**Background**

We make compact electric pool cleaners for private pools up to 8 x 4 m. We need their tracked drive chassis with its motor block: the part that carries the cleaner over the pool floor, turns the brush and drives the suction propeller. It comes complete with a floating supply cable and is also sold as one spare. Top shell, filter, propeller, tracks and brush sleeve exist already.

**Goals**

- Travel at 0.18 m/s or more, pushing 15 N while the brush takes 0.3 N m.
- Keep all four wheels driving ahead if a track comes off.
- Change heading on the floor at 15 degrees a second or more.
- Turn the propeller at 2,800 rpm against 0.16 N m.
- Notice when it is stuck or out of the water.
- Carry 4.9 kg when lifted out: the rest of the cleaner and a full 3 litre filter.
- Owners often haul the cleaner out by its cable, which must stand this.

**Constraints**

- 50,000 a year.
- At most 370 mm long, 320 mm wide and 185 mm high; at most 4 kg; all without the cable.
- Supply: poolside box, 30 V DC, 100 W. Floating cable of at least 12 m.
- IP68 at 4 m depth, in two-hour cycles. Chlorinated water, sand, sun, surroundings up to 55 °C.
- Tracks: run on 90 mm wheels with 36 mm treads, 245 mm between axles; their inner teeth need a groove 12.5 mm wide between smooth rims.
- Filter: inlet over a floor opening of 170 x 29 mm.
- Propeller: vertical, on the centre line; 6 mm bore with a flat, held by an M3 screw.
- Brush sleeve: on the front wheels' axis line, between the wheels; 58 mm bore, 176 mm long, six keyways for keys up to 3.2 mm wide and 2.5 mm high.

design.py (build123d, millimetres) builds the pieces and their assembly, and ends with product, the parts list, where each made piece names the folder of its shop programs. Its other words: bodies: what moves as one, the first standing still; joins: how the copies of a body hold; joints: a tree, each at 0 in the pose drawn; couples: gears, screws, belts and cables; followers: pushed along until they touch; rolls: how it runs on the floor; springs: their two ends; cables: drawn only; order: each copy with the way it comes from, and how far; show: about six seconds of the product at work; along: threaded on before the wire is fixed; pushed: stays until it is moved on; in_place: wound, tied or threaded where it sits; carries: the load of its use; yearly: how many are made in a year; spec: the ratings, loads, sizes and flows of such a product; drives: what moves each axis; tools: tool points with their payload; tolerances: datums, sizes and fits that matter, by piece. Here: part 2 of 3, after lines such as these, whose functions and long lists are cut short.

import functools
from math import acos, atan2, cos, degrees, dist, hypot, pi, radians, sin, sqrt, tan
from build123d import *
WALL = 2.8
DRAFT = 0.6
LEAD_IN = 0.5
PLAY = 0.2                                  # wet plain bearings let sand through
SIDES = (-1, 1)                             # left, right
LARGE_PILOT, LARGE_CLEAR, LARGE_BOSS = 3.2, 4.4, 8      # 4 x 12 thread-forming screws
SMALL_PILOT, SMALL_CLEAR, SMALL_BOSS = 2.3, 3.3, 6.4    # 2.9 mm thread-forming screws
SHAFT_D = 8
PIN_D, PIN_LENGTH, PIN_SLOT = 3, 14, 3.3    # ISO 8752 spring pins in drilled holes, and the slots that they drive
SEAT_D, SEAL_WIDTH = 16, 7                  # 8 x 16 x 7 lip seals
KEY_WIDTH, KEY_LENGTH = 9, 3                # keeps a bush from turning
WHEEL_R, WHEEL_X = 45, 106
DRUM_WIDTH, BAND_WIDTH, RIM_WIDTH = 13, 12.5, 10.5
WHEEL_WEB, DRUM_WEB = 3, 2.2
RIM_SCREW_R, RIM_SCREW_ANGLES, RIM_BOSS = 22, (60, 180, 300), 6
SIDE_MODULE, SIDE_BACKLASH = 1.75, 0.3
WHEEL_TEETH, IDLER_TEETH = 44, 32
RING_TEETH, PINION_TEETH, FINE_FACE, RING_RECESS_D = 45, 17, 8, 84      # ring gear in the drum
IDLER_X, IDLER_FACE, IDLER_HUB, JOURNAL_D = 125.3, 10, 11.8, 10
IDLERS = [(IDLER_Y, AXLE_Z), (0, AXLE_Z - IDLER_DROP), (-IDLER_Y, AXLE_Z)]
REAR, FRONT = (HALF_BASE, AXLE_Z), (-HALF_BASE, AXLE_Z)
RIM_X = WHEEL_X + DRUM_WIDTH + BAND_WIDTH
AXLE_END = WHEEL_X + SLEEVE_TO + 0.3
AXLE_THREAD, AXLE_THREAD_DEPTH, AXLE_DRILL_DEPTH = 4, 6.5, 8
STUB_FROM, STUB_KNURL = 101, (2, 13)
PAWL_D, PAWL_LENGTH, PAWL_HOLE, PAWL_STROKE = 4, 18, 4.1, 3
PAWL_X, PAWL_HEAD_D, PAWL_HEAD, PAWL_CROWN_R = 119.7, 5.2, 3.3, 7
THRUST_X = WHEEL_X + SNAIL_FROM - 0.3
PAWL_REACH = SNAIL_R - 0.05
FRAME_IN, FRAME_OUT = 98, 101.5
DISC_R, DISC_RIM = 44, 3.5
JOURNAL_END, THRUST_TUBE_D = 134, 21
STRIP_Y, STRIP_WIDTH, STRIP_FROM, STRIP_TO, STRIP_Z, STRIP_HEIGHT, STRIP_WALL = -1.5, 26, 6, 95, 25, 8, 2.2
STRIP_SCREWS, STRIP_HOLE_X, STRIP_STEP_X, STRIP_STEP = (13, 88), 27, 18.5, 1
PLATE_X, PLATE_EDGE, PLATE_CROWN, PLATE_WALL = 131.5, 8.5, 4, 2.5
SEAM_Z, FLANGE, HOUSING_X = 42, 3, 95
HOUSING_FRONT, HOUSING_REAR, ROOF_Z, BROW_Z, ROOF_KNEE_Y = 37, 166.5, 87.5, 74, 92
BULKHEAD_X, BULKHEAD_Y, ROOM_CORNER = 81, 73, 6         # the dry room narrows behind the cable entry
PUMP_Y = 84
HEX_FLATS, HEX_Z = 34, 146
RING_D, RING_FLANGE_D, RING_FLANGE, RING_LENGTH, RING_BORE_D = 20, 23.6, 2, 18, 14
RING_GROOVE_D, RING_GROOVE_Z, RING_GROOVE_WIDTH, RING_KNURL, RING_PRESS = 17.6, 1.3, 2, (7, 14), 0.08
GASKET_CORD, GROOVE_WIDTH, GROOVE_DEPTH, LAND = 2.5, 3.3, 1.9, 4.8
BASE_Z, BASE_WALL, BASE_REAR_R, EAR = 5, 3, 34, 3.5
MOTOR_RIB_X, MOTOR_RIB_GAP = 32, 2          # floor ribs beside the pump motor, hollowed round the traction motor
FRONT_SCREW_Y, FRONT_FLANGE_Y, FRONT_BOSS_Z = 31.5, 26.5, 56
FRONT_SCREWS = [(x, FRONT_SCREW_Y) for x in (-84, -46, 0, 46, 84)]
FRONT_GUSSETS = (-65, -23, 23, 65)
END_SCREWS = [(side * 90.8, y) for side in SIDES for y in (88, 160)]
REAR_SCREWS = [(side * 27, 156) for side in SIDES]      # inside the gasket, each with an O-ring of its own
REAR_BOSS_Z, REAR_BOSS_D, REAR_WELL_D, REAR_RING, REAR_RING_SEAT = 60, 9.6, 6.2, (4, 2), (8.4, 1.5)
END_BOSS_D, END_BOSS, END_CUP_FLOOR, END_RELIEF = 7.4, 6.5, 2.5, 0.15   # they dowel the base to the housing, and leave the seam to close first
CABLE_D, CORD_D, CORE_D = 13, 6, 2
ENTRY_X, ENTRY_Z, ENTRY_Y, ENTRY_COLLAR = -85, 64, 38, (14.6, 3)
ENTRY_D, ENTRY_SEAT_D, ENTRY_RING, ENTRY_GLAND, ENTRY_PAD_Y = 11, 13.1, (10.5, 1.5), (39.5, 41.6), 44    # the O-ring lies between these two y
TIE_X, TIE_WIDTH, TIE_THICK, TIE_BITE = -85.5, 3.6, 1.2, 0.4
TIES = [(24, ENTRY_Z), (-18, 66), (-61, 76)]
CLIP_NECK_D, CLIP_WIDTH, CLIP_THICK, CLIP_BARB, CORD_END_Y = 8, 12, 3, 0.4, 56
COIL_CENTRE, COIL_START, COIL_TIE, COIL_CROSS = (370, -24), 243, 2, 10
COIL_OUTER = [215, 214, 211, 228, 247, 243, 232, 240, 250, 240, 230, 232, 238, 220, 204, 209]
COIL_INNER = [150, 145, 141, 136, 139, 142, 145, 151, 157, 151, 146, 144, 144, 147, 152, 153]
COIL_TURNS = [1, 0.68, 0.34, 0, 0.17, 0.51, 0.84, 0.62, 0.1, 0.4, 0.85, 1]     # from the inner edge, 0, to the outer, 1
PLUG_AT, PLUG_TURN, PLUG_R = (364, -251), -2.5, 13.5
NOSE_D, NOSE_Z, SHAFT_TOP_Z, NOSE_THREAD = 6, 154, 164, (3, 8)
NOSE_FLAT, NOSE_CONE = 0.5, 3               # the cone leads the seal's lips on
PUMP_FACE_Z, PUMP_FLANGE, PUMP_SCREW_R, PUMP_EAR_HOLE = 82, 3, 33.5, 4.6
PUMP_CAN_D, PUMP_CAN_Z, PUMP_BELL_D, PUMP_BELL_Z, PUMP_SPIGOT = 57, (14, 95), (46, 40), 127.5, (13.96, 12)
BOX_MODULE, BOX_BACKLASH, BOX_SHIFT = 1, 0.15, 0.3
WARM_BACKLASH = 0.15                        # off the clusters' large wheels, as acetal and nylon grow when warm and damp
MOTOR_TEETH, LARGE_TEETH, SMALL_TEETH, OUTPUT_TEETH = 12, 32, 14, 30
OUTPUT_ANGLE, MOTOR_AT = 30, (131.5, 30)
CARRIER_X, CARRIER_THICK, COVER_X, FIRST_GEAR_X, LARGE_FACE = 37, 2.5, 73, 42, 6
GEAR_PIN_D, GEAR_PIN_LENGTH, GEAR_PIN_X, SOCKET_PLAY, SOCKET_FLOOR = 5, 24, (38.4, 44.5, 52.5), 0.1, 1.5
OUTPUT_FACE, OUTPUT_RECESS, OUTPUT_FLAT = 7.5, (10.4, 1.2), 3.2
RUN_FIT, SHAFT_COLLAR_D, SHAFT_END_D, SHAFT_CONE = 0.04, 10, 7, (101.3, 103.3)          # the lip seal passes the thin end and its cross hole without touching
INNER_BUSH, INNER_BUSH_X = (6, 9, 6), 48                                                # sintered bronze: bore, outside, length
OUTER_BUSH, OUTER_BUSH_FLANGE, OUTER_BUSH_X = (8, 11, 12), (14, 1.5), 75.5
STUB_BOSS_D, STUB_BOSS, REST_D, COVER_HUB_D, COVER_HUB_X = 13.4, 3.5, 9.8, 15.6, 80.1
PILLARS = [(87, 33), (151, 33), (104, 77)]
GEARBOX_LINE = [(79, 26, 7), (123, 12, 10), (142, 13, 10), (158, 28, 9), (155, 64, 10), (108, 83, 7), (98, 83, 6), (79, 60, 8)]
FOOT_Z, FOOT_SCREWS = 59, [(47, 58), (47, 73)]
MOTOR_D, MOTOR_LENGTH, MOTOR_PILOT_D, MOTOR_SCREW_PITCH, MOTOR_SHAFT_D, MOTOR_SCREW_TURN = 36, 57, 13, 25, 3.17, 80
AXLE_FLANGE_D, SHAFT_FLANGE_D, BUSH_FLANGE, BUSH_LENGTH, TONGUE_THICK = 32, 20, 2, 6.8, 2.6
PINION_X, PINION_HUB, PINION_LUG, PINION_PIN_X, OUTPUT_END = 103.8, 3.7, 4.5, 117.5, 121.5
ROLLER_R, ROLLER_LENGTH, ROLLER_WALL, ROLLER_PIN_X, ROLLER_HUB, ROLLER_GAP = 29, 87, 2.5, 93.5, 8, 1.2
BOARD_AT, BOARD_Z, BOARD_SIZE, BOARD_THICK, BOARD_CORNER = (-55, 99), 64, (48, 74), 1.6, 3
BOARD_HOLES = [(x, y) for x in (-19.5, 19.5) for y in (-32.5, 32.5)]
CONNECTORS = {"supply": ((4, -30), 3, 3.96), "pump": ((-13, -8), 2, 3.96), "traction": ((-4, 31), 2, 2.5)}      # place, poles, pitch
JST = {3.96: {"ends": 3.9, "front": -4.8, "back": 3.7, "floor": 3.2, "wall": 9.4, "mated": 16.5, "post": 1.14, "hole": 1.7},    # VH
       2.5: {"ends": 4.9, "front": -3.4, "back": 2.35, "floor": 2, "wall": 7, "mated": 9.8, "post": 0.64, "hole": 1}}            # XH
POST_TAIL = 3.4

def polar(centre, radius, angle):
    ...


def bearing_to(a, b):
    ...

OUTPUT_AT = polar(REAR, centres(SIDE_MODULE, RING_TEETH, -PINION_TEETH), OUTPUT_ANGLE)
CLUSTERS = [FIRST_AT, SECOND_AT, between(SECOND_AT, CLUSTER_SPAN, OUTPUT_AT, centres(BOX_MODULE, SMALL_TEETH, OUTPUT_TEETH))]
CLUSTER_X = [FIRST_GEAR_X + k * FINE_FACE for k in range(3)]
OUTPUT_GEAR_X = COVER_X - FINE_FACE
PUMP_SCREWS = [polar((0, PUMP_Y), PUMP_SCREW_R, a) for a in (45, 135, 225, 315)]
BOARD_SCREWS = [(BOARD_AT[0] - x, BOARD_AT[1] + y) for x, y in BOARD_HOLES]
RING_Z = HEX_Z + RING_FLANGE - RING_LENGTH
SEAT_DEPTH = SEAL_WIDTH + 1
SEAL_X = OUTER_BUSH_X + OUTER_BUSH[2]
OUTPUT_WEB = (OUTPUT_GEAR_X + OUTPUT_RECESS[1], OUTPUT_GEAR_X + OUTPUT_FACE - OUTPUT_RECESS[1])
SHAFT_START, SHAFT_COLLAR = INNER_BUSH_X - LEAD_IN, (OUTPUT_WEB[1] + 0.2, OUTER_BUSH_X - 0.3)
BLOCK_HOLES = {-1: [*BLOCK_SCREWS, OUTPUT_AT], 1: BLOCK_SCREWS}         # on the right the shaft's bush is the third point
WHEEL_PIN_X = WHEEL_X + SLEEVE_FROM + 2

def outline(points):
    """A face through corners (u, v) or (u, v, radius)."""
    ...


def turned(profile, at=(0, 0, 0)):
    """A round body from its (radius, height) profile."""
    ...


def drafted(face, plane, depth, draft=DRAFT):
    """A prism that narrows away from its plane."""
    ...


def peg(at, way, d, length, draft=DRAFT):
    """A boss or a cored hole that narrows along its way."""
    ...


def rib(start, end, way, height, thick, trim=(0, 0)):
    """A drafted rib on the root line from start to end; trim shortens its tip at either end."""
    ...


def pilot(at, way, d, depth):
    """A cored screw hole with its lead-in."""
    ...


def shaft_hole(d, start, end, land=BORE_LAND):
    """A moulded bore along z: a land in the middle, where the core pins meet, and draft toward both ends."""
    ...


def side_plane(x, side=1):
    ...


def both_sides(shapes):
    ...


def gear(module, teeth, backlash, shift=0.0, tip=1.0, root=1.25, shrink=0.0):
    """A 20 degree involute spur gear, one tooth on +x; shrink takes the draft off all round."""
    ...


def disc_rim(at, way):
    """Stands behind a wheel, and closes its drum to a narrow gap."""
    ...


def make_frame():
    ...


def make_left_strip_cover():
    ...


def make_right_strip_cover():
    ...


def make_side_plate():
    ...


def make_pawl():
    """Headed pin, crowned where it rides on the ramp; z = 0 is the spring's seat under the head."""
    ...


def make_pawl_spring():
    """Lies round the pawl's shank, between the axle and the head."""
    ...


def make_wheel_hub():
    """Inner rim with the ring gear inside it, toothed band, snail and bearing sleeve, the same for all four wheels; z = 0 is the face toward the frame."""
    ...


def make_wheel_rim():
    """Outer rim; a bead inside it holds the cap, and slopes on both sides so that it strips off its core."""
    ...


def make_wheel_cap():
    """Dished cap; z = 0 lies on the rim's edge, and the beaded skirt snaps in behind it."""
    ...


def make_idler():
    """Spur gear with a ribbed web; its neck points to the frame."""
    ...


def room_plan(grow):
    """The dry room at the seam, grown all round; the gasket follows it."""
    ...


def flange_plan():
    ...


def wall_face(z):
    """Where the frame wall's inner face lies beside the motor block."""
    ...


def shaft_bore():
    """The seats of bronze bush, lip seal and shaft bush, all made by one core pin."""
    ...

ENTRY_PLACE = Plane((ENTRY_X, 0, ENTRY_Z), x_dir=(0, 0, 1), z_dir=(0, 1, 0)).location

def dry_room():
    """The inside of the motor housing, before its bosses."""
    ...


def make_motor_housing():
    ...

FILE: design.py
def housing_pilots():
    """The screw holes that are cored from below, each as deep as the roof over it allows."""
    up = (0, 0, 1)
    holes = [pilot((x, y, SEAM_Z), up, LARGE_PILOT, FRONT_BOSS_Z - SEAM_Z - 2.4) for x, y in FRONT_SCREWS]
    holes += [pilot((x, y, SEAM_Z - END_BOSS + END_RELIEF), up, LARGE_PILOT, END_BOSS + FLANGE + 0.4) for x, y in END_SCREWS]
    for spots, seat, d in ((PUMP_SCREWS, PUMP_FACE_Z, LARGE_PILOT), (FOOT_SCREWS, FOOT_Z + FLANGE, LARGE_PILOT), (BOARD_SCREWS, BOARD_Z, SMALL_PILOT), (REAR_SCREWS, REAR_BOSS_Z, SMALL_PILOT)):
        for x, y in spots:
            ceiling = max(p.Z for p, _ in dry_room().find_intersection_points(Axis((x, y, seat), up)))
            holes.append(pilot((x, y, seat), up, d, min(round(ceiling - seat - 1.5), 26)))
    return holes


def end_holes(side):
    pilots = [pilot((side * wall_face(z + 4), y, z), (-side, 0, 0), LARGE_PILOT, wall_face(z + 4) - BULKHEAD_X - WALL) for y, z in BLOCK_HOLES[side]]
    return pilots + [shaft_bore()] if side > 0 else pilots


def ring_bore():
    bore = (RING_D - RING_PRESS) / 2
    return turned([(0, RING_Z - 1), (bore, RING_Z - 1), (bore, HEX_Z - 1), (bore + LEAD_IN, HEX_Z), (0, HEX_Z)], (0, PUMP_Y, 0))


def base_body(grow):
    """The base's tub so far outside the dry room, rounded under at front and rear."""
    inset, top = 0.8 - grow, SEAM_Z + FLANGE
    front, rear = HOUSING_FRONT + WALL - grow, HOUSING_REAR - WALL + grow
    side = outline([(front - 2, top), (front - 1, BASE_Z + inset, 12 - inset), (rear + 0.5, BASE_Z + inset, BASE_REAR_R - inset), (rear + 1, top)])
    tub = drafted(room_plan(grow), Plane((0, 0, top), x_dir=(-1, 0, 0), z_dir=(0, 0, -1)), top, 1)
    return tub & drafted(side, side_plane(-110), 220, 0)


def base_holes():
    down = (0, 0, -1)
    holes = [peg((x, y, SEAM_Z), down, LARGE_CLEAR + 0.2, EAR) for x, y in FRONT_SCREWS]
    holes += [peg((x, y, REAR_BOSS_Z), down, *REAR_RING_SEAT, 0).fuse(peg((x, y, REAR_BOSS_Z), down, SMALL_CLEAR + 0.1, EAR)) for x, y in REAR_SCREWS]
    return holes + [peg((x, y, SEAM_Z), down, END_BOSS_D + 0.5, END_BOSS).fuse(peg((x, y, SEAM_Z), down, LARGE_CLEAR + 0.3, END_BOSS + END_CUP_FLOOR)) for x, y in END_SCREWS]


def base_wells():
    """The rear screws lie at the top of these, on the wet side."""
    return [peg((x, y, REAR_BOSS_Z - EAR), (0, 0, -1), REAR_WELL_D, REAR_BOSS_Z - EAR, -DRAFT) for x, y in REAR_SCREWS]


@functools.cache
def make_housing_base():
    """Lower half of the dry room: a tub with the gasket's groove and a spigot inside it."""
    seam, up, down = Plane((0, 0, SEAM_Z), x_dir=(-1, 0, 0), z_dir=(0, 0, -1)), (0, 0, 1), (0, 0, -1)
    middle = LAND - FLANGE
    with BuildPart() as base:
        add(base_body(0.8))
        split(bisect_by=Plane.XY.offset(SEAM_Z), keep=Keep.BOTTOM)
        add(drafted(flange_plan(), seam, EAR, 1))
        add(drafted(room_plan(-0.3), Plane.XY.offset(SEAM_Z), FLANGE, 4))
        add([rib((x, FRONT_FLANGE_Y + 1, SEAM_Z - EAR), (x, HOUSING_FRONT + 3.5, SEAM_Z - EAR), down, 14, 1.8, (12, 0)) for x in FRONT_GUSSETS])
        add(both_sides([rib((BULKHEAD_X - 0.8, y, SEAM_Z - EAR), (HOUSING_X, y, SEAM_Z - EAR), down, 14, 1.8, (0, 13.5)) for y in (100, 124, 145)]))
        with BuildPart(mode=Mode.SUBTRACT):
            add(base_body(0.8 - BASE_WALL))
            # ribs keep the water from pressing the floor against the motors
            hollow = peg((0, *MOTOR_AT), (1, 0, 0), MOTOR_D + 2 * MOTOR_RIB_GAP, CARRIER_X, 0)
            add(both_sides([rib((58, HOUSING_FRONT, BASE_Z), (58, 152, BASE_Z), up, BASE_WALL + 12, 2),
                            rib((MOTOR_RIB_X, HOUSING_FRONT, BASE_Z), (MOTOR_RIB_X, HOUSING_REAR, BASE_Z), up, BASE_WALL + 12, 2) - hollow]), mode=Mode.SUBTRACT)
            add([rib((-HOUSING_X, y, BASE_Z), (HOUSING_X, y, BASE_Z), up, BASE_WALL + height, 2) for y, height in ((53, 11), (113.5, 4))], mode=Mode.SUBTRACT)
        # towers for the rear screws, each webbed to the wall
        with BuildPart():
            add([peg((x, y, REAR_BOSS_Z), down, REAR_WELL_D + 4.8, REAR_BOSS_Z, -DRAFT) for x, y in REAR_SCREWS])
            add([rib((x, y, BASE_Z), (x, HOUSING_REAR - WALL - 0.6, BASE_Z), up, SEAM_Z - BASE_Z - 0.5, 7.4) for x, y in REAR_SCREWS])
            add(base_body(-0.2).fuse(drafted(room_plan(-0.2), Plane.XY.offset(SEAM_Z), REAR_BOSS_Z, 0)), mode=Mode.INTERSECT)
        with BuildSketch(Plane.XY.offset(SEAM_Z)):
            add(room_plan(middle + GROOVE_WIDTH / 2))
            add(room_plan(middle - GROOVE_WIDTH / 2), mode=Mode.SUBTRACT)
        extrude(amount=-GROOVE_DEPTH, mode=Mode.SUBTRACT)
        add([peg((x, y, SEAM_Z - EAR), down, END_BOSS_D + 4.4, END_BOSS + END_CUP_FLOOR - EAR) for x, y in END_SCREWS])
        add(base_holes() + base_wells(), mode=Mode.SUBTRACT)
    return base.part


def make_housing_gasket():
    path = room_plan(LAND - FLANGE).outer_wire()
    with BuildPart() as gasket:
        sweep(Face(Wire.make_circle(GASKET_CORD / 2, Plane(path @ 0, z_dir=path % 0))), path)
    return gasket.part


def make_cable_grommet():
    """Moulded onto the cord's sheath, to which it fuses: collar, shoulder for the O-ring, stem, and the neck and head that the clip anchors; z is the chassis's y."""
    bore, collar, shoulder, stem, neck = CORD_D / 2, ENTRY_COLLAR[0] / 2, ENTRY_SEAT_D / 2 - 0.1, ENTRY_D / 2 - 0.1, CLIP_NECK_D / 2
    start, head = ENTRY_Y - ENTRY_COLLAR[1], ENTRY_PAD_Y + CLIP_THICK + 0.2
    with BuildPart() as grommet:
        add(turned([(bore, start), (collar, start, 0.6), (collar, ENTRY_Y), (shoulder, ENTRY_Y), (shoulder - 0.02, ENTRY_GLAND[0]), (stem, ENTRY_GLAND[0]), (stem - 0.05, ENTRY_PAD_Y),
                    (neck, ENTRY_PAD_Y), (neck, head), (stem - 0.07, head), (stem - 0.1, head + 2.5), (neck + 0.3, head + 4.5), (bore, head + 4.5)]))
    return grommet.part


def make_cord_clip():
    """Horseshoe that snaps onto the grommet's neck from below, and hands the cord's pull to the entry pad; it opens toward +x."""
    neck, half = CLIP_NECK_D / 2 + 0.05, CLIP_WIDTH / 2
    mouth = CLIP_NECK_D / 2 - CLIP_BARB
    with BuildPart() as clip:
        with BuildSketch():
            add(outline([(-12, -half, 2), (8, -half, 0.5), (8, -neck - 0.5), (3, -mouth), (0, -mouth), (0, mouth), (3, mouth), (8, neck + 0.5), (8, half, 0.5), (-12, half, 2)]))
            Circle(neck, mode=Mode.SUBTRACT)
        extrude(amount=CLIP_THICK)
    return clip.part


# ---------------------------------------------------------------- pump

def make_seal_ring():
    """Brass ring, knurled where it is pressed into the turret. It holds the lip seal, centres the motor on it, and leads the motor's heat into the water."""
    outer, groove, bore, seat = RING_D / 2, RING_GROOVE_D / 2, RING_BORE_D / 2, RING_LENGTH - SEAT_DEPTH
    neck = RING_LENGTH - RING_FLANGE
    with BuildPart() as ring:
        add(turned([(bore, LEAD_IN), (bore + LEAD_IN, 0), (outer - LEAD_IN, 0), (outer, LEAD_IN), (outer, RING_GROOVE_Z), (groove, RING_GROOVE_Z), (groove, RING_GROOVE_Z + RING_GROOVE_WIDTH),
                    (outer, RING_GROOVE_Z + RING_GROOVE_WIDTH), (outer, neck), (RING_FLANGE_D / 2, neck), (RING_FLANGE_D / 2, RING_LENGTH - LEAD_IN), (RING_FLANGE_D / 2 - LEAD_IN, RING_LENGTH),
                    (SEAT_D / 2 + LEAD_IN, RING_LENGTH), (SEAT_D / 2, RING_LENGTH - LEAD_IN), (SEAT_D / 2, seat), (bore, seat)]))
    return ring.part


def make_pump_motor():
    """Can, magnets, four ears, and the die-cast bell that carries the front bearing close under the seal; z = 0 is the ears' face."""
    can, bore, spigot = PUMP_CAN_D / 2, SHAFT_D / 2 + 0.05, PUMP_SPIGOT[0] / 2
    (back, top), bell = (z - PUMP_FACE_Z for z in PUMP_CAN_Z), PUMP_BELL_Z - PUMP_FACE_Z
    (wide, narrow), tip = (d / 2 for d in PUMP_BELL_D), bell + PUMP_SPIGOT[1]
    with BuildPart() as motor:
        add(turned([(bore, tip), (spigot - LEAD_IN, tip), (spigot, tip - LEAD_IN), (spigot, bell), (narrow, bell, 2), (wide, top), (can, top, 2), (can, back, 3), (9, back), (9, back - 3, 1), (0, back - 3),
                    (0, back + 1), (bore, back + 1), (bore, back + 5), (can - 2, back + 5), (can - 2, back + 18), (19.5, back + 18), (19.5, top - 13), (can - 2, top - 13), (can - 2, top - 3),
                    (wide - 3, top - 3), (narrow - 2.5, bell - 8), (bore, bell - 8)]))
        with BuildSketch():
            with PolarLocations(PUMP_SCREW_R - 2, 4, 45):
                SlotCenterToCenter(4, 9)
            with PolarLocations(PUMP_SCREW_R, 4, 45):
                Circle(PUMP_EAR_HOLE / 2, mode=Mode.SUBTRACT)
        extrude(amount=-PUMP_FLANGE)
        with Locations(*[(-can, y, back + 12) for y in (-4, 4)]):
            Box(4, 2.8, 3)
        # vents: the motor's fan carries part of its heat to the housing's walls, and the pool cools those
        for z, turn in ((top - 8, 0), (back + 8, 45)):
            with Locations((0, 0, z)), PolarLocations(can - 1, 4, turn):
                Box(5, 16, 4, mode=Mode.SUBTRACT)
    return motor.part


def armature(shaft_d, tip, back, stack_r, stack, commutator_r):
    """Shaft, wound stack and commutator of a brushed motor."""
    shaft = shaft_d / 2
    return turned([(0, tip), (shaft - 0.3, tip), (shaft, tip - 0.3), (shaft, stack[1] + 3), (stack_r - 4, stack[1] + 3), (stack_r, stack[1]), (stack_r, stack[0]), (stack_r - 4, stack[0] - 3),
                   (commutator_r, stack[0] - 3), (commutator_r, back + 4.3), (shaft, back + 4.3), (shaft, back), (0, back)])


def make_pump_rotor():
    """One shaft from the rear bearing to the propeller's flat; its end is tapped for the propeller's screw."""
    back, top, step, tip = (z - PUMP_FACE_Z for z in (*PUMP_CAN_Z, NOSE_Z, SHAFT_TOP_Z))
    shaft, nose = SHAFT_D / 2, NOSE_D / 2
    with BuildPart() as rotor:
        add(armature(SHAFT_D, step - NOSE_CONE, back + 1.2, 19, (back + 18, top - 13), 9))
        add(turned([(0, top), (shaft, top), (shaft, step - NOSE_CONE), (nose, step), (nose, tip - LEAD_IN), (nose - LEAD_IN, tip), (0, tip)]))
        with Locations((nose, 0, tip)):
            Box(2 * NOSE_FLAT, NOSE_D, 2 * (tip - step - 1), mode=Mode.SUBTRACT)
        with Locations((0, 0, tip)):
            Hole(NOSE_THREAD[0] / 2, NOSE_THREAD[1])
    return rotor.part


# ---------------------------------------------------------------- traction drive, all of it

def motor_screws(centre=(0, 0), turn=0):
    return [polar(centre, MOTOR_SCREW_PITCH / 2, turn + a) for a in (0, 180)]


def make_traction_motor():
    """555 size can with a 13 mm pilot and two M3 holes; z = 0 is the mounting face."""
    can, back, bore = MOTOR_D / 2, -MOTOR_LENGTH, MOTOR_SHAFT_D / 2 + 0.05
    with BuildPart() as motor:
        add(turned([(bore, 3), (MOTOR_PILOT_D / 2, 3, 0.5), (MOTOR_PILOT_D / 2, 0), (can, 0, 1.5), (can, back, 1), (5, back), (5, back - 3, 1), (0, back - 3), (0, back + 1), (bore, back + 1),
                    (bore, back + 5), (can - 1.5, back + 5), (can - 1.5, back + 16), (12.5, back + 16), (12.5, -10), (can - 1.5, -10), (can - 1.5, -4), (bore, -4)]))
        add([peg((*at, 0), (0, 0, -1), 3, 4, 0) for at in motor_screws()], mode=Mode.SUBTRACT)
        with Locations(*[(*at, back - 1.5) for at in motor_screws(turn=90 - MOTOR_SCREW_TURN)]):
            Box(2.8, 2.8, 3)
    return motor.part


def make_traction_rotor():
    with BuildPart() as rotor:
        add(armature(MOTOR_SHAFT_D, FIRST_GEAR_X + LARGE_FACE + 1 - CARRIER_X, 1.2 - MOTOR_LENGTH, 12, (16 - MOTOR_LENGTH, -10), 5))
    return rotor.part


def box_gear(teeth, thinner=0):
    """Pinions are shifted out, and their wheels in by as much."""
    return gear(BOX_MODULE, teeth, BOX_BACKLASH + 2 * thinner, BOX_SHIFT if teeth < 17 else -BOX_SHIFT)


def make_motor_pinion():
    with BuildPart() as pinion:
        extrude(box_gear(MOTOR_TEETH), FINE_FACE)
        with Locations((0, 0, FINE_FACE)):
            Hole((MOTOR_SHAFT_D - 0.02) / 2)
    return pinion.part


def make_cluster_gear():
    with BuildPart() as cluster:
        extrude(box_gear(LARGE_TEETH, WARM_BACKLASH), LARGE_FACE)
        add(turned([(4.9, 0), (12.4, 0), (12.2, LARGE_FACE - 2.3, 0.6), (5.1, LARGE_FACE - 2.3, 0.6)]), mode=Mode.SUBTRACT)
        extrude(Plane.XY.offset(LARGE_FACE) * box_gear(SMALL_TEETH), FINE_FACE)
        with Locations((0, 0, LARGE_FACE + FINE_FACE)):
            Hole((GEAR_PIN_D + 0.1) / 2)
    return cluster.part


def flatted(d, flat):
    """A circle with a flat on +x."""
    edge = sqrt((d / 2) ** 2 - flat**2)
    return Face(Wire([Edge.make_three_point_arc((flat, edge), (-d / 2, 0), (flat, -edge)), Edge.make_line((flat, -edge), (flat, edge))]))


def output_gear_bore():
    return flatted(SHAFT_D + 0.06, OUTPUT_FLAT + 0.05)


def make_output_gear():
    """The same either way up: one recess centres it on the carrier's rest until the shaft goes in, the other takes the shaft's collar."""
    with BuildPart() as wheel:
        extrude(box_gear(OUTPUT_TEETH), OUTPUT_FACE)
        add([peg((0, 0, z), (0, 0, way), *OUTPUT_RECESS, 0) for z, way in ((0, 1), (OUTPUT_FACE, -1))], mode=Mode.SUBTRACT)
        extrude(output_gear_bore(), OUTPUT_FACE, mode=Mode.SUBTRACT)
    return wheel.part


def carrier_cores():
    """Pillars and pin bosses are cored out from the back, and so is the seat of the inner bush."""
    cores = [peg((*at, 0), (0, 0, 1), 4.4, COVER_X - CARRIER_X - 11) for at in PILLARS]
    cores += [peg((*at, 0), (0, 0, 1), GEAR_PIN_D, x - CARRIER_X - SOCKET_FLOOR) for at, x in zip(CLUSTERS[1:], GEAR_PIN_X[1:])]
    seat, start, end = (INNER_BUSH[1] - 0.03) / 2, INNER_BUSH_X - CARRIER_X, INNER_BUSH_X + INNER_BUSH[2] - CARRIER_X
    return cores + [turned([(0, -STUB_BOSS), (seat + 0.3, -STUB_BOSS), (seat + 0.1, start - 1), (seat, start), (seat, end), (0, end)], (*OUTPUT_AT, 0))]


def make_gear_carrier():
    """Motor plate with pillars, pin bosses, the output shaft's boss and a foot, in y and z of the chassis."""
    up, down, height = (0, 0, 1), (0, 0, -1), COVER_X - CARRIER_X
    (screw_x, near), (_, far) = FOOT_SCREWS
    reach = screw_x - CARRIER_X
    with BuildPart() as carrier:
        with BuildSketch():
            add(outline(GEARBOX_LINE))
            add(outline([(near - 7, FOOT_Z - 4), (85, 38), (85, FOOT_Z + FLANGE), (near - 7, FOOT_Z + FLANGE)]))
        extrude(amount=CARRIER_THICK)
        add(rib((near - 7, FOOT_Z + FLANGE / 2, CARRIER_THICK), (far + 7, FOOT_Z + FLANGE / 2, CARRIER_THICK), up, reach + 3, FLANGE))
        add([rib((y, FOOT_Z - 1, reach + 6), (y, FOOT_Z + FLANGE + 1, reach + 6), down, 8.6, LARGE_CLEAR + 0.2) for _, y in FOOT_SCREWS], mode=Mode.SUBTRACT)
        add([peg((*at, CARRIER_THICK), up, LARGE_BOSS, height - CARRIER_THICK) for at in PILLARS])
        for at, x, foot in zip(CLUSTERS, CLUSTER_X, GEAR_PIN_X):
            tip = x - 0.3 - CARRIER_X
            add(peg((*at, CARRIER_THICK), up, GEAR_PIN_D + 4.6, tip - CARRIER_THICK))
            add(peg((*at, foot - CARRIER_X), up, GEAR_PIN_D + SOCKET_PLAY, height, 0).fuse(peg((*at, tip), down, GEAR_PIN_D + SOCKET_PLAY + 0.6, 0.5, 45)), mode=Mode.SUBTRACT)
        # the stub lies in the housing's saddle, the boss holds the inner bush, and the rest carries the output gear
        stub, shoulder, rest, bore = STUB_BOSS_D / 2, INNER_BUSH_X + INNER_BUSH[2] + 2 - CARRIER_X, OUTPUT_WEB[0] - 0.2 - CARRIER_X, INNER_BUSH[0] / 2 + 0.2
        add(turned([(0, -STUB_BOSS), (stub - 0.04, -STUB_BOSS), (stub, 0), (stub + 0.2, CARRIER_THICK), (stub, shoulder), (REST_D / 2, shoulder), (REST_D / 2 - 0.12, rest), (0, rest)], (*OUTPUT_AT, 0)))
        add(turned([(0, 0), (bore, 0), (bore, shoulder - 2), (bore + 0.14, rest), (0, rest)], (*OUTPUT_AT, 0)), mode=Mode.SUBTRACT)
        add([pilot((*at, height), down, SMALL_PILOT, 9) for at in PILLARS] + carrier_cores(), mode=Mode.SUBTRACT)
        add(peg((*MOTOR_AT, 0), up, MOTOR_PILOT_D + 0.1, CARRIER_THICK, 0), mode=Mode.SUBTRACT)
        add([peg((*at, 0), up, 3.4, CARRIER_THICK, 0) for at in motor_screws(MOTOR_AT, MOTOR_SCREW_TURN)], mode=Mode.SUBTRACT)
    return carrier.part


COVER_BOSSES = [(at, x + LARGE_FACE + FINE_FACE + 0.3 - COVER_X, foot + GEAR_PIN_LENGTH + 0.5 - COVER_X) for at, x, foot in zip(CLUSTERS, CLUSTER_X, GEAR_PIN_X)]     # place, tip, socket's floor


def cover_cores():
    """The two long bosses are cored out from outside."""
    return [peg((*at, CARRIER_THICK), (0, 0, -1), GEAR_PIN_D, CARRIER_THICK - floor - SOCKET_FLOOR) for at, _, floor in COVER_BOSSES[:2]]


def cover_bore():
    """The outer bush comes through the housing's wall into this, and pilots the gearbox."""
    bore, end = (OUTER_BUSH[1] + 0.06) / 2, COVER_HUB_X - COVER_X
    return turned([(0, 0), (bore, 0), (bore, end - LEAD_IN), (bore + LEAD_IN, end), (0, end)], (*OUTPUT_AT, 0))


def make_gear_cover():
    """Its blind sockets carry the pins and shut them in; its bosses keep the clusters in their planes."""
    up = (0, 0, 1)
    with BuildPart() as cover:
        extrude(outline(GEARBOX_LINE), CARRIER_THICK)
        for at, tip, floor in COVER_BOSSES:
            add(peg((*at, 0), (0, 0, -1), GEAR_PIN_D + 4.6, -tip))
            if floor > 0:
                add(peg((*at, CARRIER_THICK), up, GEAR_PIN_D + 4.2, floor + SOCKET_FLOOR - CARRIER_THICK))
            add(peg((*at, tip), up, GEAR_PIN_D + SOCKET_PLAY, floor - tip, 0).fuse(peg((*at, tip), up, GEAR_PIN_D + SOCKET_PLAY + 2 * LEAD_IN, LEAD_IN + 0.2, 45)), mode=Mode.SUBTRACT)
        add(peg((*OUTPUT_AT, CARRIER_THICK), up, COVER_HUB_D, COVER_HUB_X - COVER_X - CARRIER_THICK))
        add([*cover_cores(), cover_bore()], mode=Mode.SUBTRACT)
        with Locations(*[(*at, CARRIER_THICK) for at in PILLARS]):
            Hole(SMALL_CLEAR / 2)
    return cover.part


def make_drive_pinion():
    """The shaft's cross pin lies in the slot of its hub."""
    top = PINION_HUB + FINE_FACE
    with BuildPart() as pinion:
        extrude(Plane.XY.offset(PINION_HUB) * gear(SIDE_MODULE, PINION_TEETH, SIDE_BACKLASH), FINE_FACE)
        add(peg((0, 0, PINION_HUB), (0, 0, 1), 20.6, FINE_FACE - 2.6, 2), mode=Mode.SUBTRACT)
        add(peg((0, 0, top), (0, 0, -1), 12.6, top))
        add(shaft_hole(SHAFT_END_D + 0.15, 0, top, FINE_FACE), mode=Mode.SUBTRACT)
        add(turned([(4.2, top), (7.1, top), (7, top + PINION_LUG), (4.3, top + PINION_LUG)]))
        add(rib((-9, 0, top + PINION_LUG), (9, 0, top + PINION_LUG), (0, 0, -1), PINION_LUG, PIN_SLOT), mode=Mode.SUBTRACT)
    return pinion.part


def bush_body(flange_d):
    """z = 0 is the flange's seat."""
    bore, outer = (SHAFT_D + PLAY) / 2, (SEAT_D + 0.06) / 2
    return turned([(bore + LEAD_IN, -BUSH_LENGTH), (outer - LEAD_IN, -BUSH_LENGTH), (outer, LEAD_IN - BUSH_LENGTH), (outer, 0), (flange_d / 2, 0), (flange_d / 2, BUSH_FLANGE),
                   (bore + LEAD_IN, BUSH_FLANGE), (bore, BUSH_FLANGE - LEAD_IN), (bore, LEAD_IN - BUSH_LENGTH)])


def make_axle_bush():
    """Keyed to the frame, and shut in by the wheel whose snail runs against its flange."""
    with BuildPart() as bush:
        add(bush_body(AXLE_FLANGE_D))
        add(rib((6, 0, 0), (8.8, 0, 0), (0, 0, -1), KEY_LENGTH, KEY_WIDTH))
    return bush.part


def make_shaft_bush():
    """Centres the motor block in the right wall; its tongue fills the wall's slot and closes the rim, which keeps stones out of the ring gear."""
    wheel, up, down = (REAR[0] - OUTPUT_AT[0], REAR[1] - OUTPUT_AT[1]), (0, 0, 1), (0, 0, -1)
    with BuildPart() as bush:
        add(rib((0, -6, 0), (0, -OUTPUT_AT[1], 0), down, TONGUE_THICK, KEY_WIDTH))
        add(peg((*wheel, 0), down, 2 * DISC_R - 0.4, TONGUE_THICK, 1), mode=Mode.INTERSECT)
        with BuildPart():
            add(rib((0, -6, 0), (0, -OUTPUT_AT[1], 0), up, DISC_RIM, KEY_WIDTH))
            add(disc_rim((*wheel, 0), up), mode=Mode.INTERSECT)
        add(bush_body(SHAFT_FLANGE_D))
    return bush.part


def shaft_profile(stock=0):
    """The output shaft from its inner end, with so much on the two ground journals; z is the chassis's x."""
    inner, journal, seat, collar, end = (INNER_BUSH[0] - RUN_FIT + stock) / 2, (SHAFT_D - RUN_FIT + stock) / 2, SHAFT_D / 2, SHAFT_COLLAR_D / 2, SHAFT_END_D / 2
    return [(inner - LEAD_IN, SHAFT_START), (inner, SHAFT_START + LEAD_IN), (inner, OUTPUT_WEB[0]), (seat - LEAD_IN, OUTPUT_WEB[0]), (seat, OUTPUT_WEB[0] + LEAD_IN), (seat, SHAFT_COLLAR[0]),
            (collar, SHAFT_COLLAR[0]), (collar, SHAFT_COLLAR[1]), (journal, SHAFT_COLLAR[1]), (journal, SHAFT_CONE[0]), (end, SHAFT_CONE[1]), (end, OUTPUT_END - LEAD_IN), (end - LEAD_IN, OUTPUT_END)]


def cross_hole(z, d):
    return peg((-SHAFT_D, 0, z), (1, 0, 0), d, 2 * SHAFT_D, 0)


def make_output_shaft():
    """Inner journal, flat for the output gear, the collar that gear and outer bush shut in, journal with the seal's track, and the pinion's seat."""
    with BuildPart() as shaft:
        add(turned([(0, SHAFT_START), *shaft_profile(), (0, OUTPUT_END)]))
        with Locations((OUTPUT_FLAT, 0, SHAFT_COLLAR[0])):
            Box(SHAFT_D, SHAFT_D, SHAFT_COLLAR[0] - OUTPUT_WEB[0], align=(Align.MIN, Align.CENTER, Align.MAX), mode=Mode.SUBTRACT)
        add(cross_hole(PINION_PIN_X, PIN_D), mode=Mode.SUBTRACT)
    return shaft.part


AXLE_PINS = [-ROLLER_PIN_X, ROLLER_PIN_X, WHEEL_PIN_X]


def axle(start, end, pawl, pins, tapped):
    """A bar along z with the pawl's hole, holes for cross pins, and M4 holes in the ends named."""
    r, core = SHAFT_D / 2, 3.3 / 2
    with BuildPart() as shaft:
        add(turned([(0, start), (r - LEAD_IN, start), (r, start + LEAD_IN), (r, end - LEAD_IN), (r - LEAD_IN, end), (0, end)]))
        add([cross_hole(pawl, PAWL_HOLE), *[cross_hole(z, PIN_D) for z in pins]], mode=Mode.SUBTRACT)
        for z in tapped:
            hole = [(0, 0), (AXLE_THREAD / 2, 0), (AXLE_THREAD / 2, AXLE_THREAD_DEPTH), (core, AXLE_THREAD_DEPTH), (core, AXLE_DRILL_DEPTH), (0, AXLE_DRILL_DEPTH + 0.6)]
            add(turned([(radius, z + depth * (1 if z == start else -1)) for radius, depth in hole]), mode=Mode.SUBTRACT)
    return shaft.part


def make_front_axle():
    return axle(-AXLE_END, AXLE_END, -PAWL_X, AXLE_PINS, (-AXLE_END, AXLE_END))


def make_stub_axle():
    """The same on both sides; the right one gets no pawl."""
    return axle(0, AXLE_END - STUB_FROM, PAWL_X - STUB_FROM, [], [AXLE_END - STUB_FROM])


def make_brush_roller():
    """Half of the core that the brush sleeve is keyed on; z = 0 is its open inner end."""
    end, up = ROLLER_LENGTH, (0, 0, 1)
    hub = end + ROLLER_HUB
    with BuildPart() as roller:
        add(peg((0, 0, 0), up, 2 * ROLLER_R, end))
        add([rib((*polar((0, 0), ROLLER_R - 3.5, a), 0), (*polar((0, 0), ROLLER_R + 2.5, a), 0), up, end, 3.2) for a in range(30, 360, 60)])
        add(peg((0, 0, 0), up, 2 * (ROLLER_R - ROLLER_WALL), end - ROLLER_WALL), mode=Mode.SUBTRACT)
        add([peg((0, 0, end), up, 15, ROLLER_HUB), peg((0, 0, end), (0, 0, -1), 13.4, ROLLER_HUB)])
        add([rib((*polar((0, 0), 5, a), end - 1), (*polar((0, 0), ROLLER_R - 2, a), end - 1), (0, 0, -1), 6, 1.4) for a in range(30, 360, 60)])
        add(shaft_hole(SHAFT_D + 0.15, end - ROLLER_HUB, hub), mode=Mode.SUBTRACT)
        add(rib((-9, 0, hub), (9, 0, hub), (0, 0, -1), hub + ROLLER_GAP - ROLLER_PIN_X + PIN_D / 2 + 0.5, PIN_SLOT), mode=Mode.SUBTRACT)
        # air and water leave through the end wall
        add([peg((*polar((0, 0), ROLLER_R - 8, a), end), (0, 0, -1), 7, ROLLER_WALL) for a in range(0, 360, 60)], mode=Mode.SUBTRACT)
    return roller.part

def make_roller_centre():
    """Carries the open ends of both roller halves on the axle."""
    spigot, hub, web = ROLLER_R - ROLLER_WALL - 0.1, SHAFT_D / 2 + 2.3, ROLLER_GAP - 0.2
    half = [(ROLLER_R, web), (spigot, web), (spigot - 0.1, 6), (spigot - 0.6, 6.5), (spigot - 1.9, 6.5), (spigot - 2, web), (hub, web), (hub - 0.1, 5), (0, 5)]
    with BuildPart() as centre:
        add(turned(half + [(r, -z) for r, z in half[::-1]]))
        add(shaft_hole(SHAFT_D + PLAY, -5, 5), mode=Mode.SUBTRACT)
    return centre.part


# ---------------------------------------------------------------- electrics

def make_control_board():
    """The bare board, with holes for its screws and for the posts of its three sockets."""
    with BuildPart() as board:
        with BuildSketch():
            RectangleRounded(*BOARD_SIZE, BOARD_CORNER)
            with Locations(*BOARD_HOLES):
                Circle(1.6, mode=Mode.SUBTRACT)
            for name, ((x, y), _, pitch) in CONNECTORS.items():
                with Locations(*[(x + u, y) for u, _ in poles(name)]):
                    Circle(JST[pitch]["hole"] / 2, mode=Mode.SUBTRACT)
        extrude(amount=BOARD_THICK)
    return board.part


def poles(name):
    _, count, pitch = CONNECTORS[name]
    return [((k - (count - 1) / 2) * pitch, 0) for k in range(count)]


def socket(name):
    """JST header: floor, posts, and the wall that keys and latches the plug, which on the XH runs all round."""
    _, count, pitch = CONNECTORS[name]
    size, standing = JST[pitch], (Align.CENTER, Align.MIN, Align.MIN)
    length, depth = (count - 1) * pitch + size["ends"], size["back"] - size["front"]
    with BuildPart() as header:
        with Locations((0, size["front"], 0)):
            Box(length, depth, size["wall"], align=standing)
        with Locations((0, size["front"] + (0.7 if pitch < 3 else 0), size["floor"])):
            Box(length - (1.5 if pitch < 3 else 0), depth - 1.5, size["wall"], align=standing, mode=Mode.SUBTRACT)
        add([peg((*at, -POST_TAIL), (0, 0, 1), size["post"], POST_TAIL + size["wall"] - 1, 0) for at in poles(name)])
    return header.part


def plug(name):
    """z = 0 is the board's face."""
    _, count, pitch = CONNECTORS[name]
    size = JST[pitch]
    with BuildPart() as housing:
        with Locations((0, size["back"] - (0.9 if pitch < 3 else 1.6), size["floor"])):
            Box((count - 1) * pitch + size["ends"] - (1.7 if pitch < 3 else 0), size["back"] - size["front"] - 1.7, size["mated"] - size["floor"], align=(Align.CENTER, Align.MAX, Align.MIN))
        add([peg((*at, size["floor"]), (0, 0, 1), size["post"], size["wall"] - size["floor"], 0) for at in poles(name)], mode=Mode.SUBTRACT)
    return housing.part


def make_cable_tie():
    """Round the cable and through the two slots of the left wall."""
    reach, inner = FRAME_OUT + TIE_X, CABLE_D / 2 - TIE_BITE
    with BuildPart() as tie:
        with BuildSketch(Plane.XZ):
            for r, back, mode in ((inner + TIE_THICK, reach + TIE_THICK, Mode.ADD), (inner, reach, Mode.SUBTRACT)):
                corner = [(r - inner,)] if r > inner else [()]
                add(outline([(-back, -r, *corner[0]), (r, -r, r), (r, r, r), (-back, r, *corner[0])]), mode=mode)
        extrude(amount=TIE_WIDTH / 2, both=True)
        with Locations((inner + 2.8, 0, 0)):
            Box(5, TIE_WIDTH + 2.4, 5)
    return tie.part


@functools.cache
def coil():
    """(radius, angle, height) along the coil; each turn lies on those laid before it."""
    count, points = len(COIL_OUTER), []
    for step in range(count * (len(COIL_TURNS) - 1)):
        turn, k = divmod(step, count)
        cross = (1 - cos(pi * max(k - COIL_CROSS, 0) / (count - COIL_CROSS))) / 2
        share = COIL_TURNS[turn] + (COIL_TURNS[turn + 1] - COIL_TURNS[turn]) * cross
        radius = COIL_INNER[k] + CABLE_D / 2 + share * (COIL_OUTER[k] - COIL_INNER[k] - CABLE_D)
        under = [z + sqrt(CABLE_D**2 - (radius - r) ** 2) for r, _, z in points[k::count] if abs(radius - r) < CABLE_D]
        points.append((radius, COIL_START + 360 * k / count, max([CABLE_D / 2 + TIE_THICK, *under])))
    return points


def make_coil_tie():
    """Round all turns of the coil, with its tail uncut; x runs out from the coil's centre."""
    strands = [(r, z) for r, _, z in coil()[COIL_TIE::len(COIL_OUTER)]]
    far, low = max(r for r, _ in strands), CABLE_D / 2 + TIE_THICK
    outermost = [max(strands, key=lambda p: p[0] * cos(radians(a)) + p[1] * sin(radians(a))) for a in range(1, 360, 4)]
    core = outline(list(dict.fromkeys(outermost)))
    with BuildPart() as tie:
        with BuildSketch(Plane.XZ):
            add(Face(core.outer_wire().offset_2d(CABLE_D / 2 - TIE_BITE + TIE_THICK)))
            add(Face(core.outer_wire().offset_2d(CABLE_D / 2 - TIE_BITE)), mode=Mode.SUBTRACT)
        extrude(amount=2.4, both=True)
        with Locations((far + CABLE_D / 2 + 2.5, 0, low + 4)):
            Box(5, 7, 6)
            with Locations(Location((0, 0, 0), (0, 0, 26)) * Location((0, 0, 0), (0, 9, 0))):
                Box(64, 4.8, TIE_THICK, align=(Align.MIN, Align.CENTER, Align.CENTER))
    return tie.part


def make_supply_plug_body():
    """Three-pole plug for the poolside box: gland nut, body and fluted screw collar, along z from the cord."""
    with BuildPart() as body:
        add(turned([(0, 0), (7.5, 0), (11, 4, 2), (11.3, 13), (10, 13), (10, 14.5), (11.5, 14.5, 1), (11, 32, 40), (12.4, 49), (11.5, 49), (11.5, 50), (PLUG_R, 50, 1), (PLUG_R, 62, 3), (10.5, 66),
                    (9, 66), (9, 71, 1.5), (7, 71), (7, 62), (0, 62)]))
        add([peg((*polar((0, 0), PLUG_R + 0.4, a), 53), (0, 0, 1), 3, 14, 0) for a in range(15, 360, 30)], mode=Mode.SUBTRACT)
        add([peg((*polar((0, 0), 13, a), 0), (0, 0, 1), 6, 11, 0) for a in range(0, 360, 60)], mode=Mode.SUBTRACT)
        add([peg((*polar((0, 0), 3.5, a), 62), (0, 0, 1), 2, 7, 0) for a in (0, 120, 240)])
    return body.part


# ---------------------------------------------------------------- standard parts

def pan_screw(d, length, head_d, head, point):
    """Cross-recessed pan head screw."""
    with BuildPart() as screw:
        add(turned([(0, -length), (point[0] / 2, -length), (d / 2, point[1] - length), (d / 2, 0), (head_d / 2, 0), (head_d / 2, head, head * 0.55), (0, head)]))
        with Locations((0, 0, head)):
            for turn in (0, 90):
                Box(d, d / 5, head, rotation=(0, 0, turn), mode=Mode.SUBTRACT)
    return screw.part


def ring(bore, outside, width):
    with BuildPart() as part:
        add(turned([(bore / 2, 0), (outside / 2, 0), (outside / 2, width), (bore / 2, width)]))
    return part.part


def dowel(d, length):
    with BuildPart() as pin:
        Cylinder(d / 2, length, align=(Align.CENTER, Align.CENTER, Align.MIN))
        chamfer(pin.edges().filter_by(GeomType.CIRCLE), d / 10)
    return pin.part


def make_spring_pin():
    """Slotted, 3.3 across as sold; drawn as it closes in its hole."""
    outer, bore = PIN_D / 2 + 0.02, PIN_D / 2 - 0.6
    with BuildPart() as pin:
        add(turned([(bore, 0), (outer - 0.2, 0), (outer, 0.6), (outer, PIN_LENGTH - 0.6), (outer - 0.2, PIN_LENGTH), (bore, PIN_LENGTH)]))
        Box(PIN_D, 0.3, PIN_LENGTH, align=(Align.MIN, Align.CENTER, Align.MIN), mode=Mode.SUBTRACT)
    return pin.part


def bronze_bush(bore, outside, length, flange=None):
    """Its flange, if it has one, is at the far end."""
    inner, outer = bore / 2, outside / 2
    end = [(outer, length - flange[1]), (flange[0] / 2, length - flange[1]), (flange[0] / 2, length)] if flange else [(outer, length - 0.3), (outer - 0.3, length)]
    with BuildPart() as bush:
        add(turned([(inner, 0.3), (inner + 0.3, 0), (outer - 0.3, 0), (outer, 0.3), *end, (inner + 0.3, length), (inner, length - 0.3)]))
    return bush.part


def make_lip_seal():
    """Twin lips, open toward the water at +z; the rubber jacket is 0.2 over the seat, as sold."""
    case, lip = SEAT_D / 2 + 0.1, SHAFT_D / 2 - 0.2
    with BuildPart() as seal:
        add(turned([(5.6, 0), (case, 0), (case, SEAL_WIDTH), (case - 1.3, SEAL_WIDTH), (case - 1.3, 1.8), (5.4, 1.8), (5.4, 6), (4.6, 6), (lip, 5), (4.6, 3), (lip, 1.2), (4.6, 0.6)]))
    return seal.part


def o_ring(bore, cord):
    with BuildPart() as gasket:
        Torus((bore + cord) / 2, cord / 2)
    return gasket.part


# ---------------------------------------------------------------- assembly

def across(x, at, side=1, turn=0):
    """A place on an axis across the chassis: z points outward on that side, x is turned from +y toward +z."""
    return Plane((side * x, *at), x_dir=(0, cos(radians(turn)), sin(radians(turn))), z_dir=(side, 0, 0)).location


def cross_pin(x, at, turn, start=-PIN_LENGTH / 2):
    return Plane((x, *polar(at, start, turn)), z_dir=(0, cos(radians(turn)), sin(radians(turn)))).location


def from_below(x, y, z):
    return Location((x, y, z), (180, 0, 0))


def meshed(turn, at, teeth, other_at, other_teeth):
    """The turn at which the other gear's teeth fall between those of the first."""
    line = bearing_to(at, other_at)
    return line + 180 + 180 / other_teeth - (turn - line) * teeth / other_teeth


def side_turns():
    """Rear wheel, three idlers and front wheel of either side."""
    train, turns = [(REAR, WHEEL_TEETH), *[(at, IDLER_TEETH) for at in IDLERS], (FRONT, WHEEL_TEETH)], [0]
    for first, second in zip(train, train[1:]):
        turns.append(meshed(turns[-1], *first, *second) % (360 / second[1]))
    return turns


TURNS = side_turns()
OUTPUT_TURN = OUTPUT_ANGLE * (1 - RING_TEETH / PINION_TEETH)
BOX_TURNS = [meshed(OUTPUT_TURN, OUTPUT_AT, OUTPUT_TEETH, CLUSTERS[2], SMALL_TEETH)]
for ahead, behind, teeth in ((CLUSTERS[2], CLUSTERS[1], SMALL_TEETH), (CLUSTERS[1], CLUSTERS[0], SMALL_TEETH), (CLUSTERS[0], MOTOR_AT, MOTOR_TEETH)):
    BOX_TURNS.insert(0, meshed(BOX_TURNS[0], ahead, LARGE_TEETH, behind, teeth))
WHEELS = [(side, at, TURNS[k]) for side in SIDES for at, k in ((REAR, 0), (FRONT, 4))]
AXLE_TURN = TURNS[4]
PAWLS = [("holding pawl", "frame", REAR, 0), ("driving pawl", "front axle", FRONT, AXLE_TURN + 180)]      # name, what carries it, and the way its head points
PUMP_PLACE = Location((0, PUMP_Y, PUMP_FACE_Z))
BOARD_PLACE = Location((*BOARD_AT, BOARD_Z), (0, 180, 0))
MOTOR_PLACE = across(CARRIER_X, MOTOR_AT, turn=MOTOR_SCREW_TURN)
PLUG_WAY = (cos(radians(PLUG_TURN)), sin(radians(PLUG_TURN)), 0)

if __name__ == "__main__":
    large_screw, small_screw = pan_screw(4, 12, 7.6, 3.3, (0.8, 3.2)), pan_screw(2.9, 9.5, 5.5, 2.4, (0.6, 2.3))
    wheel_screw, motor_screw = pan_screw(4, 6, 8, 3.1, (3.1, 0.5)), pan_screw(3, 6, 5.6, 2.4, (2.3, 0.4))
    rear_screw, washer = pan_screw(2.9, 13, 5.5, 2.4, (0.6, 2.3)), ring(4.3, 12, 1)
    pin, gear_pin, pawl, lip_seal, bush = make_spring_pin(), dowel(GEAR_PIN_D, GEAR_PIN_LENGTH), make_pawl(), make_lip_seal(), make_axle_bush()
    hub, rim, cap, idler = make_wheel_hub(), make_wheel_rim(), make_wheel_cap(), make_idler()
    stub_axle, cluster, roller, tie = make_stub_axle(), make_cluster_gear(), make_brush_roller(), make_cable_tie()
    screw_ring, pawl_spring = o_ring(*REAR_RING), make_pawl_spring()
    clusters = [across(x, at, turn=turn) for x, at, turn in zip(CLUSTER_X, CLUSTERS, BOX_TURNS[1:])]
    strip = Location((0, STRIP_Y, STRIP_Z - STRIP_HEIGHT))
    headers = {name: BOARD_PLACE * Location((*at, BOARD_THICK)) for name, (at, _, _) in CONNECTORS.items()}
    assembly = Compound(children=[
        Location() * make_frame(),  # Frame-1
        *[side_plane(PLATE_X, side).location * make_side_plate() for side in SIDES],  # Side plate
        *[across(JOURNAL_END + PLATE_WALL, at, side) * large_screw for side in SIDES for at in IDLERS[::2]],  # Plate screw
        strip * make_left_strip_cover(),  # Left strip cover-1
        strip * make_right_strip_cover(),  # Right strip cover-1
        *[Location((side * x, STRIP_Y, STRIP_Z - (STRIP_STEP if x < STRIP_STEP_X else 0))) * small_screw for side in SIDES for x in STRIP_SCREWS],  # Strip screw
        *[across(WHEEL_X, at, side, turn) * hub for side, at, turn in WHEELS],  # Wheel hub
        *[across(RIM_X, at, side, turn) * rim for side, at, turn in WHEELS],  # Wheel rim
        *[across(RIM_X + WHEEL_WEB, polar(at, RIM_SCREW_R, turn + a), side) * small_screw for side, at, turn in WHEELS for a in RIM_SCREW_ANGLES],  # Rim screw
        *[across(RIM_X + RIM_WIDTH, at, side) * cap for side, at, _ in WHEELS],  # Wheel cap
        *[across(AXLE_END, at, side) * washer for side, at, _ in WHEELS],  # Wheel washer
        *[across(AXLE_END + 1, at, side) * wheel_screw for side, at, _ in WHEELS],  # Wheel screw, thread lock
        *[across(IDLER_X, at, side, turn) * idler for side in SIDES for at, turn in zip(IDLERS, TURNS[1:])],  # Idler
        *[across(STUB_FROM, REAR, side) * stub_axle for side in SIDES],  # Stub axle
        across(0, FRONT, turn=AXLE_TURN) * make_front_axle(),  # Front axle-1
        *[cross_pin(-PAWL_X, at, turn, PAWL_REACH - PAWL_HEAD) * pawl for _, _, at, turn in PAWLS],  # Pawl
        *[cross_pin(-PAWL_X, at, turn, SHAFT_D / 2) * pawl_spring for _, _, at, turn in PAWLS],  # Pawl spring
        *[across(THRUST_X - BUSH_FLANGE, FRONT, side, 270) * bush for side in SIDES],  # Axle bush
        across(FRAME_OUT, OUTPUT_AT) * make_shaft_bush(),  # Shaft bush-1
        *[across(ROLLER_GAP, FRONT, side, AXLE_TURN) * roller for side in SIDES],  # Brush roller
        across(0, FRONT) * make_roller_centre(),  # Roller centre-1
        *[cross_pin(x, FRONT, AXLE_TURN) * pin for x in AXLE_PINS],  # Axle pin
        Location() * make_motor_housing(),  # Motor housing-1
        Location() * make_housing_base(),  # Housing base-1
        Location((0, 0, SEAM_Z - GROOVE_DEPTH / 2)) * make_housing_gasket(),  # Housing O-ring-1
        *[from_below(x, y, SEAM_Z - EAR) * large_screw for x, y in FRONT_SCREWS],  # Base screw
        *[from_below(x, y, SEAM_Z - END_BOSS - END_CUP_FLOOR) * large_screw for x, y in END_SCREWS],  # Base screw
        *[from_below(x, y, REAR_BOSS_Z - EAR) * rear_screw for x, y in REAR_SCREWS],  # Rear screw
        *[Location((x, y, REAR_BOSS_Z - REAR_RING_SEAT[1] / 2)) * screw_ring for x, y in REAR_SCREWS],  # Screw O-ring
        *[across(FRAME_OUT, at, side) * large_screw for side in SIDES for at in BLOCK_HOLES[side]],  # Block screw
        PUMP_PLACE * make_pump_motor(),  # Pump motor-1
        PUMP_PLACE * make_pump_rotor(),  # Pump rotor-1
        *[from_below(x, y, PUMP_FACE_Z - PUMP_FLANGE) * large_screw for x, y in PUMP_SCREWS],  # Pump screw
        Location((0, PUMP_Y, RING_Z)) * make_seal_ring(),  # Seal ring-1
        Location((0, PUMP_Y, RING_Z + RING_GROOVE_Z + RING_GROOVE_WIDTH / 2)) * o_ring(17.5, 1.5),  # Turret O-ring-1
        across(SEAL_X, OUTPUT_AT) * lip_seal,  # Lip seal-1
        Location((0, PUMP_Y, RING_Z + RING_LENGTH - SEAT_DEPTH)) * lip_seal,  # Lip seal-2
        side_plane(CARRIER_X).location * make_gear_carrier(),  # Gear carrier-1
        side_plane(COVER_X).location * make_gear_cover(),  # Gear cover-1
        *[across(COVER_X + CARRIER_THICK, at) * small_screw for at in PILLARS],  # Cover screw
        *[from_below(x, y, FOOT_Z + 0.05) * large_screw for x, y in FOOT_SCREWS],  # Foot screw
        *[across(x, at) * gear_pin for x, at in zip(GEAR_PIN_X, CLUSTERS)],  # Gear pin
        MOTOR_PLACE * make_traction_motor(),  # Traction motor-1
        MOTOR_PLACE * make_traction_rotor(),  # Traction rotor-1
        *[across(CARRIER_X + CARRIER_THICK, at) * motor_screw for at in motor_screws(MOTOR_AT, MOTOR_SCREW_TURN)],  # Motor screw, thread lock
        across(FIRST_GEAR_X - 1, MOTOR_AT, turn=BOX_TURNS[0]) * make_motor_pinion(),  # Motor pinion-1
        *[place * cluster for place in clusters[::2]],  # Cluster gear
        clusters[1] * cluster,  # Nylon cluster gear-1
        across(OUTPUT_GEAR_X, OUTPUT_AT, turn=OUTPUT_TURN) * make_output_gear(),  # Output gear-1
        across(0, OUTPUT_AT, turn=OUTPUT_TURN) * make_output_shaft(),  # Output shaft-1
        across(INNER_BUSH_X, OUTPUT_AT) * bronze_bush(*INNER_BUSH),  # Inner bush-1
        across(OUTER_BUSH_X, OUTPUT_AT) * bronze_bush(*OUTER_BUSH, OUTER_BUSH_FLANGE),  # Outer bush-1
        cross_pin(PINION_PIN_X, OUTPUT_AT, OUTPUT_TURN) * pin,  # Shaft pin-1
        across(PINION_X, OUTPUT_AT, turn=OUTPUT_TURN) * make_drive_pinion(),  # Drive pinion-1
        BOARD_PLACE * make_control_board(),  # Control board-1
        *[from_below(x, y, BOARD_Z - BOARD_THICK) * small_screw for x, y in BOARD_SCREWS],  # Board screw
        headers["supply"] * socket("supply"),  # Supply socket-1
        headers["pump"] * socket("pump"),  # Pump socket-1
        headers["traction"] * socket("traction"),  # Traction socket-1
        headers["supply"] * plug("supply"),  # Supply plug-1
        headers["pump"] * plug("pump"),  # Pump plug-1
        headers["traction"] * plug("traction"),  # Traction plug-1
        ENTRY_PLACE * make_cable_grommet(),  # Cable grommet-1
        ENTRY_PLACE * Location((0, 0, sum(ENTRY_GLAND) / 2)) * o_ring(*ENTRY_RING),  # Entry O-ring-1
        ENTRY_PLACE * Location((0, 0, ENTRY_PAD_Y + 0.1)) * make_cord_clip(),  # Cord clip-1
        *[Location((TIE_X, *at)) * tie for at in TIES[::2]],  # White cable tie
        Location((TIE_X, *TIES[1])) * tie,  # Black cable tie-1
        Location((*COIL_CENTRE, 0), (0, 0, coil()[COIL_TIE][1])) * make_coil_tie(),  # Coil tie-1
        Plane((*PLUG_AT, PLUG_R), z_dir=PLUG_WAY).location * make_supply_plug_body(),  # Cable plug-1
    ])


def copies(name, *numbers):
    return [f"{name}-{n}" for n in numbers]


def made(folder, material, finish, **more):
    return {"folder": folder, "material": material, "finish": finish, **more}


def stainless(name):
    return {"bought": name, "material": "stainless steel 316", "finish": "stainless steel"}


def end_thread(z, way):
    return {"male": False, "d": AXLE_THREAD, "pitch": 0.7, "from": [0, 0, z], "to": [0, 0, z + way * AXLE_THREAD_DEPTH]}


def wheel(number):
    return [f"Wheel hub-{number}", f"Wheel rim-{number}", f"Wheel cap-{number}", *copies("Rim screw", *range(3 * number - 2, 3 * number + 1))]


def axis(name, body, at, x=0):
    return {"name": name, "type": "hinge", "on": "frame", "moves": body, "at": [x, *at], "axis": [1, 0, 0]}


def mesh(follows, drive, ratio, follower, driver):
    return {"follows": follows, "drive": drive, "ratio": ratio, "between": [follower, driver]}


def side_train(joints, gears):
    """Wheel, three idlers and wheel, from the driven end."""
    teeth = [WHEEL_TEETH, *[IDLER_TEETH] * 3, WHEEL_TEETH]
    return [mesh(joints[k + 1], joints[k], -teeth[k] / teeth[k + 1], gears[k + 1], gears[k]) for k in range(4)]


def radial(turn):
    return 0, cos(radians(turn)), sin(radians(turn))


def pawl_slide(name, on, at, turn):
    return {"name": name, "type": "slide", "on": on, "moves": name, "at": [-PAWL_X, *at], "axis": list(radial(turn + 180)), "range": [0, PAWL_STROKE]}


def put(names, way, travel):
    return {"put": [names] if isinstance(names, str) else names, "from": list(way), "travel": travel}


def each_side(name, left, right, travel):
    return [put(copies(name, *left), LEFT, travel), put(copies(name, *right), RIGHT, travel)]


def cable(d, finish, points, start, end):
    """A cable through points on the frame, leaving and arriving the ways given."""
    ways = [start, *[(Vector(b) - Vector(p)).normalized() + (Vector(p) - Vector(a)).normalized() for a, p, b in zip(points, points[1:], points[2:])], end]
    return {"d": d, "finish": finish, "through": [["frame", [round(v, 2) for v in p], [round(v, 3) for v in Vector(w).normalized()]] for p, w in zip(points, ways)]}


def terminals(name):
    """Where the leads leave a plug on the board."""
    (x, y), _, pitch = CONNECTORS[name]
    return [(BOARD_AT[0] - x - u, BOARD_AT[1] + y, BOARD_Z - BOARD_THICK - JST[pitch]["mated"]) for u, _ in poles(name)]


LEFT, RIGHT, UP, DOWN, AHEAD, BACK = (-1, 0, 0), (1, 0, 0), (0, 0, 1), (0, 0, -1), (0, -1, 0), (0, 1, 0)
CLUSTER_GEARS = ["Cluster gear-1", "Nylon cluster gear-1", "Cluster gear-2"]
